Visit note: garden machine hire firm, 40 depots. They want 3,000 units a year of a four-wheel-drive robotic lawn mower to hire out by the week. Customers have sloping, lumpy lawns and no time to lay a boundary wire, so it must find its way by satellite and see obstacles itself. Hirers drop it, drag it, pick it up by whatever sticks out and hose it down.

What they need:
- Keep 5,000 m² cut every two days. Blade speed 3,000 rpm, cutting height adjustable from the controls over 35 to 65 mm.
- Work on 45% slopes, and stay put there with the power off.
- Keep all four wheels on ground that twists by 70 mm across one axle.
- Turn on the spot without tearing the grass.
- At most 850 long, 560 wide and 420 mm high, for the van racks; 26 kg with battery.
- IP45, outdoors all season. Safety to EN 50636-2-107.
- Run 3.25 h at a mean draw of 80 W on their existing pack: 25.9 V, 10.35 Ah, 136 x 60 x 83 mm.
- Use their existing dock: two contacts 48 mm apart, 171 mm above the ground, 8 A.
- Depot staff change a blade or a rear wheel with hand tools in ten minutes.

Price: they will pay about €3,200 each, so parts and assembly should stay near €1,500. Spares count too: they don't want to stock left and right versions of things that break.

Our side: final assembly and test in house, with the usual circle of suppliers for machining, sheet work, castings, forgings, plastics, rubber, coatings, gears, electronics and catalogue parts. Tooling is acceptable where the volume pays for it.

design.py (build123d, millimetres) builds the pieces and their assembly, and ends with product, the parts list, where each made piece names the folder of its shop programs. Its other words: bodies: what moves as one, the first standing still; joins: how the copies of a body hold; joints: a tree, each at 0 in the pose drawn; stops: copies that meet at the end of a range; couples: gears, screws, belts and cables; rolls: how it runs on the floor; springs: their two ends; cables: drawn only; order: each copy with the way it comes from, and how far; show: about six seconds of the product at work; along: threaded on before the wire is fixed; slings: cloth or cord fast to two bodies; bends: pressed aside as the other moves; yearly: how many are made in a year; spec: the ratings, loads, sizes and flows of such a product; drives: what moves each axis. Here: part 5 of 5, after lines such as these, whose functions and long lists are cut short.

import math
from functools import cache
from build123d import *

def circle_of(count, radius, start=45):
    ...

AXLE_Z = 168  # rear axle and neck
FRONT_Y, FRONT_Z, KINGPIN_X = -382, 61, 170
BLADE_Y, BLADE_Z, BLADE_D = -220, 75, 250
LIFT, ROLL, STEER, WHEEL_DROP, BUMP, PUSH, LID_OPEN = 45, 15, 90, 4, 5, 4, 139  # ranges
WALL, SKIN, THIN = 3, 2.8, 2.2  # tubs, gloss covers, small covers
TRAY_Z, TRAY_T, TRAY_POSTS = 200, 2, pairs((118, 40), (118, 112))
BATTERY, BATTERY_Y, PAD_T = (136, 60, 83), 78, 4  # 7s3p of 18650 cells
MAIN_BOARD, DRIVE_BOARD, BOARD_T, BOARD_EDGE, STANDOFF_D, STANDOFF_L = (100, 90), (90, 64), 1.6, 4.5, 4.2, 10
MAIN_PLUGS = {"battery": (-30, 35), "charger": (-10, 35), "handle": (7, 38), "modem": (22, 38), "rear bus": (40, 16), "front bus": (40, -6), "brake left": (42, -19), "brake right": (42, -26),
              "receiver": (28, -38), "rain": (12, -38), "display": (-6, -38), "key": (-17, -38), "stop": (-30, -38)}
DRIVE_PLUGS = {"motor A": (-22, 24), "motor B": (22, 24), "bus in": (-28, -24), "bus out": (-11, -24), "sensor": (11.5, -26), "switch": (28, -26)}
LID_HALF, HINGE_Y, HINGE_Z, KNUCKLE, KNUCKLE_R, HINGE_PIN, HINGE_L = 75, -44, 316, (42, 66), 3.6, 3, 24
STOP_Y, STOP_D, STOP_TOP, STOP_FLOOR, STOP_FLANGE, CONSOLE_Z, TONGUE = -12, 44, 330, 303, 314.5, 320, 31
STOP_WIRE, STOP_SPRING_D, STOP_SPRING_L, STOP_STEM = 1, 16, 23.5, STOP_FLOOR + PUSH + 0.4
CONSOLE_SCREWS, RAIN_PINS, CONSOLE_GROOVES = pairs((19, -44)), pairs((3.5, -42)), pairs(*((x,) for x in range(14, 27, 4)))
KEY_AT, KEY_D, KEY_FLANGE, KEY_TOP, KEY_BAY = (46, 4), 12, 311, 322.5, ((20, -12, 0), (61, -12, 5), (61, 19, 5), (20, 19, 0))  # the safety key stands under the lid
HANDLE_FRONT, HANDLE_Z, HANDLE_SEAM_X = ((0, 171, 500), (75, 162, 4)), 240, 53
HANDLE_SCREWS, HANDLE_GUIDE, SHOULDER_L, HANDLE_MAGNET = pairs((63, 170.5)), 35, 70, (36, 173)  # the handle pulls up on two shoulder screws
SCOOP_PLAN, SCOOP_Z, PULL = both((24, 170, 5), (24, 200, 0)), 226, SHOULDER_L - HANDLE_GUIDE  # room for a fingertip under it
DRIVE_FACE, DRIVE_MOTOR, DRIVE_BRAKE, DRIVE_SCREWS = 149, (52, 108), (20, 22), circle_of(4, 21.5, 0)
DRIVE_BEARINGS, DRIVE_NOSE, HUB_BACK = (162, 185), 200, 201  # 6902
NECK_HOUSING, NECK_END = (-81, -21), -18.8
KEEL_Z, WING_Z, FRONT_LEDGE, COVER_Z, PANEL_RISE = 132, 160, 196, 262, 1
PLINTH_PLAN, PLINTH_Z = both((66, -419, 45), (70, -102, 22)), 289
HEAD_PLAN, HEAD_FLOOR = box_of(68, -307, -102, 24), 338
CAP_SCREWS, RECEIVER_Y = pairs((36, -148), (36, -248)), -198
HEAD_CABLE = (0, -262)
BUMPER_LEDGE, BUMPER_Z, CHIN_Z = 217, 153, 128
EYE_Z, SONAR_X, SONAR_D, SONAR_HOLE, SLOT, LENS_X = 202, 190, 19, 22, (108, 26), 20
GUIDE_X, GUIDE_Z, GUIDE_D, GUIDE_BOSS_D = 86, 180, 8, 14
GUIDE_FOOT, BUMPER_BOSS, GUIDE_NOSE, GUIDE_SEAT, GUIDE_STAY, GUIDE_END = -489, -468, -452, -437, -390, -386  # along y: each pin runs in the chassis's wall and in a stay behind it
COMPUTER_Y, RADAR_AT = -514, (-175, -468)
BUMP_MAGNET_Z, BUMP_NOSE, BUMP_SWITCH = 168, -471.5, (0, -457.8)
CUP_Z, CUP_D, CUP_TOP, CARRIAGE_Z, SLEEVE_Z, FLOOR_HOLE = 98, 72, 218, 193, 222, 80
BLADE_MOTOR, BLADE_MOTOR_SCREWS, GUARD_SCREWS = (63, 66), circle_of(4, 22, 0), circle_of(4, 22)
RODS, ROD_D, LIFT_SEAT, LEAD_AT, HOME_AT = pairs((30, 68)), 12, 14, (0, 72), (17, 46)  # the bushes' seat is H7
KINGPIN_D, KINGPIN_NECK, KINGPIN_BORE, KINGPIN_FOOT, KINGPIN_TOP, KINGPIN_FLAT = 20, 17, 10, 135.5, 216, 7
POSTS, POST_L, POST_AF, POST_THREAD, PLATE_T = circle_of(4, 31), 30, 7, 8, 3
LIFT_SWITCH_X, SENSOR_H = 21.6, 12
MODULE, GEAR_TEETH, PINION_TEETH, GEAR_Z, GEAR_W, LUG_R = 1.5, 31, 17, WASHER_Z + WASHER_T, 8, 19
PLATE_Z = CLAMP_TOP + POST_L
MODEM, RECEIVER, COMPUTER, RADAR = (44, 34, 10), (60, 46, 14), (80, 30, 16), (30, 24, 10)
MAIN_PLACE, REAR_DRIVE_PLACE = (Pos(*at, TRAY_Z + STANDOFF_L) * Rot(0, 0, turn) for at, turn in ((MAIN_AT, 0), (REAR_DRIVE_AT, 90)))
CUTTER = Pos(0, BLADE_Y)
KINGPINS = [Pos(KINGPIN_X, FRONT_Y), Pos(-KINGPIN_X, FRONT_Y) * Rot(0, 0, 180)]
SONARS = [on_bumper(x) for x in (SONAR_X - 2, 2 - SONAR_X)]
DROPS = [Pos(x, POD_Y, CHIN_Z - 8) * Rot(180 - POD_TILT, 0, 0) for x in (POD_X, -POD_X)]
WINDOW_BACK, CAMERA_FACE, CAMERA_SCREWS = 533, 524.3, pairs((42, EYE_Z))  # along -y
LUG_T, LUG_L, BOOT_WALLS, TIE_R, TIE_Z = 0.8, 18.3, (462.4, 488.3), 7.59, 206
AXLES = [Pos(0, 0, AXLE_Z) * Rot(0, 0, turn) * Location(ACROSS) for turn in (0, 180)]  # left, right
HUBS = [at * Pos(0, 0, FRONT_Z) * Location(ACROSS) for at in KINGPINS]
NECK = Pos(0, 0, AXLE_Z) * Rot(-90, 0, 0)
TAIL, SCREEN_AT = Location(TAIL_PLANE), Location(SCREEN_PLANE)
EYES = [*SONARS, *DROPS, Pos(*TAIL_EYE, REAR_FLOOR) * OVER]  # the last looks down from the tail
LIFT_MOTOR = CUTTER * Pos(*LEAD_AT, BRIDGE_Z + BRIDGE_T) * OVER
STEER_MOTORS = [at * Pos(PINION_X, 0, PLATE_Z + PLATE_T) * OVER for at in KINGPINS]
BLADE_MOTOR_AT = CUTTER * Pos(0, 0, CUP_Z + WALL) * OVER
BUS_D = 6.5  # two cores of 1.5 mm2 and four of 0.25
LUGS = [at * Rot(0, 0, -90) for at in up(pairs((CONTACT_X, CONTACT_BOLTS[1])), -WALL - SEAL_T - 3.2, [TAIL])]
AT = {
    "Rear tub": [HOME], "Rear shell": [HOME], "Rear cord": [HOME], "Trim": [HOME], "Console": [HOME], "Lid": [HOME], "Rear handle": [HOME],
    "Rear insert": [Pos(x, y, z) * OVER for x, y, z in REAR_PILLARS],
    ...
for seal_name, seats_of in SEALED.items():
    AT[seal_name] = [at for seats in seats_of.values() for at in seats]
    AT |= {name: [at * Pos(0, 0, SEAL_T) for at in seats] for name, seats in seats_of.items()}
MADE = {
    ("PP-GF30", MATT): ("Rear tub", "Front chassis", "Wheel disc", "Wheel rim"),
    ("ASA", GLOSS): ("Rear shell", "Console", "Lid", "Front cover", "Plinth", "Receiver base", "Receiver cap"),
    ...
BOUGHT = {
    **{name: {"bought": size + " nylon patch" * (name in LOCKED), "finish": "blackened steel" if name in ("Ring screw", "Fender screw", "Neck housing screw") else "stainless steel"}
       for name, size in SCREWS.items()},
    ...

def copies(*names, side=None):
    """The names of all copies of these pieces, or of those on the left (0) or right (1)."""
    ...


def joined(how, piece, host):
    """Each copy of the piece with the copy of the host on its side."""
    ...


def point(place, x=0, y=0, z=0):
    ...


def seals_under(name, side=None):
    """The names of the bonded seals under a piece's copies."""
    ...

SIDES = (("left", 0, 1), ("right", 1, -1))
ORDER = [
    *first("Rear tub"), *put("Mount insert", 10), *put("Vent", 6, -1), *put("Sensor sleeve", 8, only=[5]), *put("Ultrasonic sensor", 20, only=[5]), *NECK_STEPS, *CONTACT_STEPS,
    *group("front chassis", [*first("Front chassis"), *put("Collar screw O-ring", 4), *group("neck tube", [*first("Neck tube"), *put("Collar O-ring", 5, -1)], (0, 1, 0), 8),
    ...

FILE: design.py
# Rails and what they feed
# 25.9 V, 15 A: battery -> fuse -> main switch -> rear bus, front bus and the 5 V converter. Charge contacts, 29.4 V, 8 A -> fuse and diodes -> battery, ahead of the switch.
# The main switch is two MOSFETs, which the key switch holds on: with the safety key out no rail is live, nothing drains the battery, and the brakes are on.
# Each bus cable carries 25.9 V on two cores of 1.5 mm2 and 13 A contacts, and CAN and both stop lines on four of 0.25. The drive boards' current limits hold the front bus to 11 A and the rear bus to about 4.5 A.
# Rear bus -> drive board 1. Front bus, through the neck -> drive boards 4, 2, 3 -> vision computer, whose own cable has six cores of 0.25.
# Drive board 1: both wheel motors, limited to 2.2 A and so to 12 N m each, and the tail's ground sensor. Boards 2 and 3: hub motor 2 A, steering motor 0.6 A, angle encoder, lift switch; board 2 also the bump switch.
# Board 4: blade motor 8 A peak, lift motor 0.5 A, home switch. Each motor cable has three phases and five Hall wires; a board brakes by shorting the windings.
# 25.9 V, 0.25 A from the main board: the wheel motors' brakes, which are lifted only while stop line 1 is high. Each holds 16.5 N m at its wheel; a slope of 60% asks for 10.
# 5 V, 2 A from the main board: display, cellular module, handle switch and through it the stop switch, and through the neck the RTK receiver, which feeds its antenna. The rain electrodes go to an input.
# 5 V from the vision computer: camera, four ultrasonic sensors, grass radar.
# The stop lines latch low when the stop button is pressed, the handle is pulled, or a front wheel drops and its lift switch opens; only a new start at the display raises them.
# On a slope over 30% an uphill front wheel drops by itself. There boards 2 and 3 mute their lift switches, for as long as the drop-off sensors see the ground and the inertial unit finds no lift.
# Board 4 runs the blade only while the vision computer and board 1 report ground under both drop-off sensors and the tail's; a missing report stops it too.
# Line 2 is the controllers' break input; line 1 drops the brakes at once, and takes the gate drivers' supply away once the blade has stood. Boards 1 and 4 have a link in place of a lift switch.
# The stop switch is taught to trip at 50 mT, between its magnet's 24 at rest and 110 when pressed; the bump switch after 1 mm of the bumper's travel.
# Camera and ultrasonic sensors slow the mower to 0.15 m/s before a contact, and the bumper's buffers take that blow in 2 mm.
# A lead is threaded through its grommet, seal or boot before its contacts are pushed into their plug.


def cable(d, colour, body, *points):
    """A smooth cable through points; a body's name among them holds for those that follow."""
    held = []
    for item in points:
        body = item if isinstance(item, str) else body
        held += [] if isinstance(item, str) else [(body, Vector(*item))]
    legs = [b[1] - a[1] for a, b in zip(held, held[1:])]
    ways = [legs[0], *(a / a.length**2 + b / b.length**2 for a, b in zip(legs, legs[1:])), legs[-1]]
    return {"d": d, "finish": colour + " rubber", "through": [[name, [round(v, 2) for v in at], [round(v, 3) for v in w.normalized()]] for (name, at), w in zip(held, ways)]}


def from_plug(board, name):
    """Where a cable leaves a board's plug: board 0 is the main board, 1 to 4 the drive boards."""
    place, spot = (AT["Drive board"][board - 1], DRIVE_PLUGS[name]) if board else (MAIN_PLACE, MAIN_PLUGS[name])
    return [point(place, *spot, BOARD_T + rise) for rise in (0, 14)]


def to_plug(board, name):
    return from_plug(board, name)[::-1]


def to_shell(name, radius):
    """From the main board through one spare turn, so that the shell can lie beside the tub while it is plugged."""
    (x, y, z), (cx, cy) = from_plug(0, name)[1], (-85, 30)
    turn = [(cx + dx, cy + dy, z + 19 + 3 * k) for k, (dx, dy) in enumerate(circle_of(6, radius, 0))]
    return [*from_plug(0, name), ((x + cx + radius) / 2, y, z + 13), *turn]


def steering_cables(word, s, x):
    board, (near, far) = 2 + s, ("motor A", "motor B")[::x]
    round_housing = [point(KINGPINS[s], *at) for at in ((LIFT_SWITCH_X, -6, 174), (16.5, -15, 174), (0, -22.5, 174), (-16, -16, 174), (-34, -9, 176), (-58, -6, 184), (-75, -5, 195), (-105, -3, 197))]
    return [
        cable(4, "black", "front", *from_plug(board, near), (x * 80, -354, 207), (x * 125, -355, 234), (x * 157, -367, 245), (x * KINGPIN_X, FRONT_Y, KINGPIN_TOP + 14), (x * KINGPIN_X, FRONT_Y, KINGPIN_TOP),
              f"fork {word}", (x * KINGPIN_X, FRONT_Y, 150), (x * 169.5, FRONT_Y, 138), (x * 163, FRONT_Y, 132.1), (x * 150, FRONT_Y, 132.2), (x * 122, FRONT_Y, 134), (x * 110, FRONT_Y, 128),
              (x * 106, FRONT_Y, 112), (x * 105, FRONT_Y, 76), (x * 112, FRONT_Y, 63), (x * 124, FRONT_Y, FRONT_Z)),
        cable(4, "black", "front", *from_plug(board, far), (x * 72, -394, 218), (x * 100, FRONT_Y, 238), (x * 116.3, FRONT_Y, 238)),
        cable(3, "grey", "front", *from_plug(board, "sensor"), (x * 45, -402, 205), (x * 110, -406, 220), (x * 150, -405, 226), (x * 167, -397, 223), (x * KINGPIN_X, -395, PLATE_Z + PLATE_T + SENSOR_H)),
        cable(2.5, "grey", "front", *round_housing, (x * 28, FRONT_Y + 10 - 12 * x, 190), *to_plug(board, "sensor")),
        cable(2.5, "grey", "rear", *from_plug(0, f"brake {word}"), *(((-4, 17, 238), (17, 17, 226), (19, 14, 200)), ((-10, 17, 230), (-1, 9, 215), (-3, 8, 196)))[s],
              (x * 22, 4, 187), (x * 28, 0, AXLE_Z + DRIVE_BRAKE[0] / 2)),
        cable(3, "grey", "bumper", (x * 24, -506, 155), (x * 24, -505, 190), (x * 44, -488, 208), (x * 110, -480, 209), (x * 165, -478, 205), point(SONARS[s], z=-28), point(SONARS[s], z=-18)),
        cable(3, "grey", "bumper", (x * 34, -520, 155), (x * 40, -521, 168), (x * 70, -520, 174), point(DROPS[s], z=-34), point(DROPS[s], z=-18)),
        cable(4, ("red", "black")[s], "rear", point(LUGS[1 - s], LUG_L, 0, 2), point(LUGS[1 - s], LUG_L + 9, 0, 5), (-24 + 14 * x, 146, 228), (-58 + 4 * x, 112, 236), *to_plug(0, "charger")),
    ]


CABLES = [
    cable(6, "red", "rear", (-50, BATTERY_Y + BATTERY[1] / 2, 180), (-50, 122, 182), (-60, 137, 208), (-80, 116, 237), *to_plug(0, "battery")),
    cable(BUS_D, "black", "rear", *from_plug(0, "rear bus"), (5, 62, 250), (70, 38, 252), *to_plug(1, "bus in")),
    cable(5, "black", "rear", *from_plug(1, "motor A"), (40, 28, 238), (29, 25, 222), (26, 23, 192), (30, 20, 174), (DRIVE_FACE - DRIVE_MOTOR[1], 18, AXLE_Z)),
    cable(5, "black", "rear", *from_plug(1, "motor B"), (34, 56, 242), (14, 35, 224), (6, 32, 196), (-18, 24, 174), (-31, 19, AXLE_Z), (DRIVE_MOTOR[1] - DRIVE_FACE, 18, AXLE_Z)),
    cable(BUS_D, "black", "rear", *from_plug(0, "front bus"), (-8, 40, 243), (3, 24, 225), (2, 18, 195), (-3, 4, 172), (-4, -15, AXLE_Z), (-4, -50, AXLE_Z),
          "front", (-4, -95, AXLE_Z), (-12, -110, 172), (-44, -113, 190), (-59, -132, 203), point(AT["Bus tie"][0], TIE_R + BUS_D / 2), (-58, -272, 205), (-36, -310, 192), *to_plug(4, "bus in")),
    cable(4, "grey", "rear", *from_plug(0, "receiver"), (-14, 11, 243), (10, 9, 225), (11, 10, 192), (7, 0, 172), (5, -15, AXLE_Z), (5, -50, AXLE_Z),
          "front", (5, -95, AXLE_Z), (13, -110, 172), (44, -113, 190), (60, -132, 203), point(AT["Lead tie"][0], TIE_R + 2),
          (60, -250, 212), (55, -300, 222), (30, -335, 230), (-5, -335, 234), (-20, -305, 236), (-7, -275, 238), (0, -263, 249),  # a spare turn, for lifting the cover
          (*HEAD_CABLE, 259), (*HEAD_CABLE, 292), (0, -250, 307), (0, RECEIVER_Y - RECEIVER[1] / 2, 307)),
    cable(3, "black", "front", (0, RECEIVER_Y, PLINTH_Z + SKIN + 8 + RECEIVER[2]), (0, RECEIVER_Y, HEAD_FLOOR)),
    cable(BUS_D, "black", "front", *from_plug(4, "bus out"), (0, -331, 184), *to_plug(2, "bus in")),
    cable(BUS_D, "black", "front", *from_plug(2, "bus out"), (0, -381, 186), *to_plug(3, "bus in")),
    cable(5, "black", "front", *from_plug(3, "bus out"), (-8, -398, 192), (0, -440, 182), (0, -460, GUIDE_Z), "bumper", (0, -486, GUIDE_Z), (0, -496, GUIDE_Z), (0, -508, 168), (0, -509, 155)),
    cable(5, "black", "front", *from_plug(4, "motor A"), (-22, -270, 215), (-16, -256, 240), (-4, -232, 238), "cutter", (0, -224, 200), (0, -224, CUP_Z + WALL + BLADE_MOTOR[1])),
    cable(4, "black", "front", *from_plug(4, "motor B"), (34, -268, 205), (30, -235, 238), (4, -190, 246), (0, -168.7, 246)),
    cable(2.5, "grey", "front", *from_plug(4, "switch"), (45, -295, 205), (42, -225, 232), (19, -192, 231), (HOME_AT[0], BLADE_Y + HOME_AT[1] - 4, 231)),
    cable(2.5, "grey", "front", *from_plug(2, "switch"), (6, -418, 178), (-2, -440, 168), (-2, BUMP_SWITCH[1] + 4, 167)),
    cable(2.5, "grey", "rear", *to_shell("stop", 26), (-45, 4, 278), (-22, STOP_Y + 2, 293), (-6, STOP_Y, 295)),
    cable(2.5, "grey", "rear", *to_shell("key", 30), (-35, 8, 270), (10, 8, 286), (28, KEY_AT[1], 294), (KEY_AT[0] - 6, KEY_AT[1], 295)),
    cable(3, "grey", "rear", *to_shell("display", 34), (-38, 16, 262), (-14, 48, 266), point(SCREEN_AT, z=-14), point(SCREEN_AT)),
    *(cable(1.5, "yellow", "rear", *to_shell("rain", 38 + 2 * k), (-35, -10 - 2 * k, 266), (x - 6, y + 8, 274), (x, y, 285), (x, y, CONSOLE_Z - 24)) for k, (x, y) in enumerate(RAIN_PINS)),
    cable(2.5, "grey", "rear", *from_plug(0, "handle"), (-34, 106, 238), (20, 106, 236), (72, 104, 234), (92, 122, 233), (76, 140, 232), (50, 144, 232), (37, 156, 232),
          (HANDLE_MAGNET[0], HANDLE_MAGNET[1] - 4, 232)),
    cable(3, "grey", "rear", *from_plug(0, "modem"), (-14, 92, 240), (12, 88, 238), (16, 88, TRAY_Z + STANDOFF_L + MODEM[2])),
    cable(3, "grey", "rear", *from_plug(1, "switch"), (106, 98, 232), (108, 116, 226), (100, 131, 212), (80, 141, 190), point(EYES[-1], z=-34), point(EYES[-1], z=-18)),
    cable(3, "grey", "bumper", (-10, -508, 155), (-10, -505, 185), (-10, -509, 200), (-10, 6 - CAMERA_FACE, EYE_Z)),
    cable(3, "grey", "bumper", (-28, -514, 155), (-34, -518, 178), (-80, -520, 186), (-138, -510, 188), (-152, -480, 188), (-172, -468, 184), (*RADAR_AT, BUMPER_Z + 11 + RADAR[2])),
    *(one for side in SIDES for one in steering_cables(*side)),
]

PRESSED = [
    ("Rear insert", "Rear shell"), ("Front insert", "Front cover"), ("Mount insert", "Rear tub"), ("Handle insert", "Rear handle"),  # knurled, and melted in with a hot tip
    ("Standoff", "Board tray"),  # self-clinching
    ("Hinge pin", "Console"),  # the trim keeps them from working out
    ("Ultrasonic sensor", "Sensor sleeve"), ("Guide pin", "Bumper"), ("Bumper buffer", "Bumper"), ("Handle wiper", "Rear shell"),
    ("Roll buffer", "Rear tub"), ("Neck bush", "Neck housing"), ("Lift bush", "Motor cup"), ("Guide rod", "Front chassis"),
    ("Axle bearing outer", "Drive flange"), ("Axle seal", "Drive flange"),
    ("Kingpin bush", "Kingpin housing"), ("Kingpin seal", "Kingpin housing"), ("Kingpin plug", "Kingpin"),
    ("Hub bearing outer", "Front rim"), ("Hub seal", "Front rim"),
]
SNAPPED = [
    ("Kingpin circlip", "Kingpin"), ("Stub circlip", "Hub stub"), ("Pinion circlip", "Steering motor shaft"), ("Guide clip", "Guide pin"),
    ("Hub cap", "Wheel disc"), ("Front cap", "Front rim"),
]
GLUED = [
    ("Display", "Rear shell"), ("Badge", "Plinth"), ("Battery pad", "Battery"),  # these three are stuck on with adhesive tape
    ("Camera window", "Bumper"), ("Soft nose", "Bumper"), ("Rain electrode", "Console"), ("Front tyre", "Front rim"), ("Stop magnet", "Stop button"), ("Bump magnet", "Bumper"), ("Home magnet", "Motor cup"),
    ("Key magnet", "Safety key"), ("Handle magnet", "Rear handle"), ("Angle rotor", "Kingpin"),
]
BODIES = {
    "rear": copies("Rear tub"),
    "front": [*copies(
        "Front chassis", "Front cover", "Front cord", "Deck left", "Deck right", "Front insert", "Front shell screw", "Deck screw", "Front board screw", "Bump switch", "Bump switch screw",
        "Neck tube", "Backing plate", "Collar screw", "Stop plate", "Stop plate screw", "Neck grommet", "Plinth", "Plinth screw", "Badge", "Pedestal", "Pedestal screw", "RTK receiver", "Receiver screw",
        "Receiver base", "Head screw", "Receiver cap", "Cap screw", "Antenna", "Antenna screw", "Bumper spring", "Guide rod", "Rod screw", "Lift bridge", "Bridge screw", "Lift motor", "Lift motor screw",
        "Home switch", "Home switch screw", "Bellows", "Bellows ring", "Bellows screw", "Kingpin housing", "Post", "Kingpin seal", "Kingpin bush", "Motor plate", "Post screw",
        "Steering motor", "Steering motor screw", "Angle sensor", "Sensor screw", "Head grommet", "Cable boot", "Guide boot", "Collar O-ring", "Collar screw O-ring", "Kingpin O-ring", "Home switch nut",
        "Bus tie", "Lead tie", "Clamp ring", "Clamp screw", "Lift switch", "Lift switch screw"),
        *copies("Drive board")[1:], *seals_under("Front shell screw"), *seals_under("Plinth screw")],
    "bumper": [*copies("Bumper", "Bumper top", "Bumper cord", "Camera window", "Bumper screw", "Guide pin", "Guide clip", "Bumper buffer", "Bump magnet", "Soft nose", "Camera", "Camera screw",
                       "Vision computer", "Grass radar", "Module screw"), *copies("Ultrasonic sensor")[:4], *copies("Sensor sleeve")[:4], *seals_under("Bumper screw")],
    "cutter": copies("Motor cup", "Lift bush", "Home magnet", "Lead nut", "Nut screw", "Blade motor", "Blade motor screw", "Blade guard", "Guard screw", "Cup O-ring"),
    "blade": copies("Blade motor shaft", "Blade key", "Blade hub", "Blade washer", "Blade hub screw", "Blade", "Blade screw"),
    "lead screw": copies("Lead screw"), "lid": copies("Lid"), "stop button": copies("Stop button", "Stop magnet"),
    "handle": copies("Rear handle", "Handle insert", "Handle screw", "Handle magnet"), "safety key": copies("Safety key", "Key magnet"),
}
JOINTS = [
    {"name": "body roll", "type": "hinge", "on": "rear", "moves": "front", "at": point(NECK, z=sum(NECK_HOUSING) / 2), "axis": [0, 1, 0], "range": [-ROLL, ROLL], "holds_by": "load"},  # the ground sets it
    {"name": "cut height", "type": "slide", "on": "front", "moves": "cutter", "at": point(CUTTER, *RODS[0], CARRIAGE_Z), "axis": [0, 0, 1], "range": [-LIFT, 0]},
    {"name": "lead screw", "type": "hinge", "on": "front", "moves": "lead screw", "at": point(LIFT_MOTOR), "axis": [0, 0, 1]},
    {"name": "blade", "type": "hinge", "on": "cutter", "moves": "blade", "at": point(BLADE_MOTOR_AT), "axis": [0, 0, -1]},
    {"name": "bumper", "type": "slide", "on": "front", "moves": "bumper", "at": [0, (GUIDE_STAY + GUIDE_NOSE) / 2, GUIDE_Z], "axis": [0, 1, 0], "range": [0, BUMP]},
    {"name": "lid", "type": "hinge", "on": "rear", "moves": "lid", "at": [0, HINGE_Y, HINGE_Z], "axis": [1, 0, 0], "range": [0, LID_OPEN], "holds_by": "hand"},  # its weight keeps it at either end
    {"name": "stop button", "type": "slide", "on": "rear", "moves": "stop button", "at": [0, STOP_Y, CONSOLE_Z], "axis": [0, 0, -1], "range": [0, PUSH]},
    {"name": "handle", "type": "slide", "on": "rear", "moves": "handle", "at": [0, HANDLE_SCREWS[0][1], HANDLE_Z], "axis": [0, 0, 1], "range": [0, PULL], "holds_by": ["Handle wiper-1", "Handle screw-1"]},
    {"name": "safety key", "type": "slide", "on": "rear", "moves": "safety key", "at": [*KEY_AT, STOP_FLOOR], "axis": [0, 0, 1], "range": [0, 25], "comes_out": True, "after": {"lid": 100}},
]
DRIVES = [
    {"joint": "blade", "by": ["Blade motor-1", "Blade motor shaft-1"], "rated": 0.4, "peak": 0.7, "speed": 18000},
    {"joint": "cut height", "by": ["Lift motor-1", "Lead screw-1"], "rated": 100, "peak": 200, "speed": 3},
]
COUPLES = [{"follows": "lead screw", "drive": "cut height", "ratio": -180, "between": ["Lead screw-1", "Lead nut-1"]}]
for word, s, x in SIDES:
    n = s + 1
    BODIES |= {
        f"rear wheel {word}": copies("Wheel motor shaft", "Axle bearing inner", "Axle key", "Wheel hub", "Hub washer", "Hub screw",
                                     "Wheel disc", "Wheel rim", "Rear tyre", "Hub cap", "Ring screw", "Wheel screw", side=s),
        f"fork {word}": copies("Fork", "Fork cover", "Cover screw", "Kingpin", "Kingpin screw", "Kingpin washer", "Steering gear", "Kingpin circlip", "Angle rotor",
                               "Hub stub", "Stub screw", "Stub circlip", "Hub motor", "Hub motor screw", "Hub bearing inner", "Fork grommet", "Kingpin plug", side=s),
        f"front wheel {word}": copies("Hub motor shaft", "Hub bearing outer", "Hub seal", "Front rim", "Front tyre", "Front cap", "Drive key", "Drive hub", "Drive hub screw", side=s),
        f"pinion {word}": copies("Steering motor shaft", "Steering pinion", "Pinion circlip", side=s),
    }
    JOINTS += [
        {"name": f"rear wheel {word}", "type": "hinge", "on": "rear", "moves": f"rear wheel {word}", "at": point(AXLES[s], z=DRIVE_BEARINGS[1]), "axis": [1, 0, 0]},
        {"name": f"steering {word}", "type": "turn-slide", "on": "front", "moves": f"fork {word}", "at": point(KINGPINS[s], z=WING_Z), "axis": [0, 0, 1],
         "range": {"turn": [-STEER, STEER], "slide": [-WHEEL_DROP, 0]}, "holds_by": "load"},  # the wheel drops when the mower is lifted
        {"name": f"front wheel {word}", "type": "hinge", "on": f"fork {word}", "moves": f"front wheel {word}", "at": point(HUBS[s]), "axis": [1, 0, 0]},
        {"name": f"pinion {word}", "type": "hinge", "on": "front", "moves": f"pinion {word}", "at": point(STEER_MOTORS[s]), "axis": [0, 0, 1]},
    ]
    DRIVES += [
        {"joint": f"rear wheel {word}", "by": [f"Wheel motor-{n}", f"Wheel motor shaft-{n}"], "rated": 11, "peak": 12, "speed": 132, "brake": True},
        {"joint": f"steering {word}.turn", "by": [f"Steering motor-{n}", f"Steering motor shaft-{n}"], "rated": 2, "peak": 3, "speed": 90},
        {"joint": f"front wheel {word}", "by": [f"Hub motor-{n}", f"Hub motor shaft-{n}"], "rated": 1.3, "peak": 2.5, "speed": 480},
    ]
    COUPLES += [{"follows": f"pinion {word}", "drive": f"steering {word}.turn", "ratio": -GEAR_TEETH / PINION_TEETH, "between": [f"Steering pinion-{n}", f"Steering gear-{n}"]}]

product = {
    "name": "Four-wheel-drive robotic lawn mower",
    "yearly": 3000,
    "pieces": {
        **{name: {"folder": name.lower().replace(" ", "_"), "material": material, "finish": finish} for (material, finish), names in MADE.items() for name in names},
        **BOUGHT,
    },
    "bodies": BODIES,
    "joins": [
        *(join for piece, host in PRESSED for join in joined("press", piece, host)),
        *(join for piece, host in GLUED for join in joined("glue", piece, host)),
        *(join for piece, host in SNAPPED for join in joined("snap", piece, host)),
        *joined("press", "Axle bearing inner", "Wheel motor shaft")[::2],
        *joined("glue", "Axle bearing inner", "Wheel motor shaft")[1::2],  # the second bearing slides on, wet with retaining compound
        *joined("tie", "Bus tie", "Front chassis"), *joined("tie", "Lead tie", "Front chassis"),
        *joined("press", "Sensor sleeve", "Bumper")[:4], ["Sensor sleeve-5", "Rear tub-1", "press"],
    ],
    "joints": JOINTS,
    "stops": [
        {"joint": "body roll", "at": ROLL, "between": ["Stop plate-1", "Roll buffer-2"]}, {"joint": "body roll", "at": -ROLL, "between": ["Stop plate-1", "Roll buffer-1"]},
        {"joint": "cut height", "at": 0, "between": ["Lift bush-2", "Lift bridge-1"]}, {"joint": "cut height", "at": -LIFT, "between": ["Lift bush-1", "Front chassis-1"]},
        {"joint": "bumper", "at": 0, "between": ["Guide clip-1", "Front chassis-1"]}, {"joint": "bumper", "at": BUMP, "between": ["Bumper buffer-1", "Front chassis-1"]},
        {"joint": "lid", "at": 0, "between": ["Lid-1", "Rear shell-1"]}, {"joint": "lid", "at": LID_OPEN, "between": ["Lid-1", "Receiver base-1"]},
        {"joint": "stop button", "at": 0, "between": ["Stop button-1", "Console-1"]}, {"joint": "stop button", "at": PUSH, "between": ["Stop button-1", "Rear shell-1"]},
        {"joint": "handle", "at": 0, "between": ["Rear handle-1", "Rear shell-1"]}, {"joint": "handle", "at": PULL, "between": ["Handle screw-1", "Rear shell-1"]},
        *({"joint": f"steering {word}.slide", "at": at, "between": [f"{piece}-{s + 1}", f"Kingpin bush-{2 * s + k}"]}
          for word, s, _ in SIDES for at, piece, k in ((0, "Kingpin", 1), (-WHEEL_DROP, "Kingpin washer", 2))),
    ],
    "couples": COUPLES,
    "bends": [[buffer, "Front chassis-1"] for buffer in copies("Bumper buffer")],
    "drives": DRIVES,

    "springs": [
        *({"copy": f"Bumper spring-{s + 1}", "from": ["front", [x * GUIDE_X, GUIDE_NOSE, GUIDE_Z]], "to": ["bumper", [x * GUIDE_X, BUMPER_BOSS, GUIDE_Z]]} for _, s, x in SIDES),
        {"copy": "Stop spring-1", "from": ["rear", [0, STOP_Y, STOP_FLOOR]], "to": ["stop button", [0, STOP_Y, STOP_FLOOR + STOP_SPRING_L]]},
    ],
    # rubber bellows that fold between two bodies; none is ever drawn taut
    "slings": [["Bellows-1", "front", "cutter"], *([boot, "front", "bumper"] for boot in copies("Cable boot", "Guide boot"))],
    "rolls": {"along": [0, -1, 0], "wheels": [[f"{end} wheel {word}", f"{end.title()} tyre-{s + 1}"] for end in ("rear", "front") for word, s, _ in SIDES]},
    "cables": CABLES,
    "order": ORDER,  # each cable is laid and plugged before the cover over it goes on
    "show": [
        {"move": {"cut height": -30, "blade": 720}, "seconds": 1.2},
        {"move": {"roll": 500, "blade": 3600}, "seconds": 2, "steady": True},
        {"move": {"steering left.turn": 50, "steering right.turn": 35, "blade": 4680}, "seconds": 0.8},
        {"move": {"steering left.turn": 0, "steering right.turn": 0, "cut height": 0, "blade": 5400}, "seconds": 0.8},
        {"move": {"bumper": BUMP, "stop button": PUSH, "lid": 70, "handle": PULL}, "seconds": 0.7},
        {"move": {"bumper": 0, "stop button": 0, "lid": 0, "handle": 0}, "seconds": 0.5},
    ],
    "spec": {"size": [506, 765, 375], "grams": 23000, "volts": 25.9, "watts": 80, "run_hours": 3.25, "ip": 45, "use": "outdoor", "rpm": 3000},
}
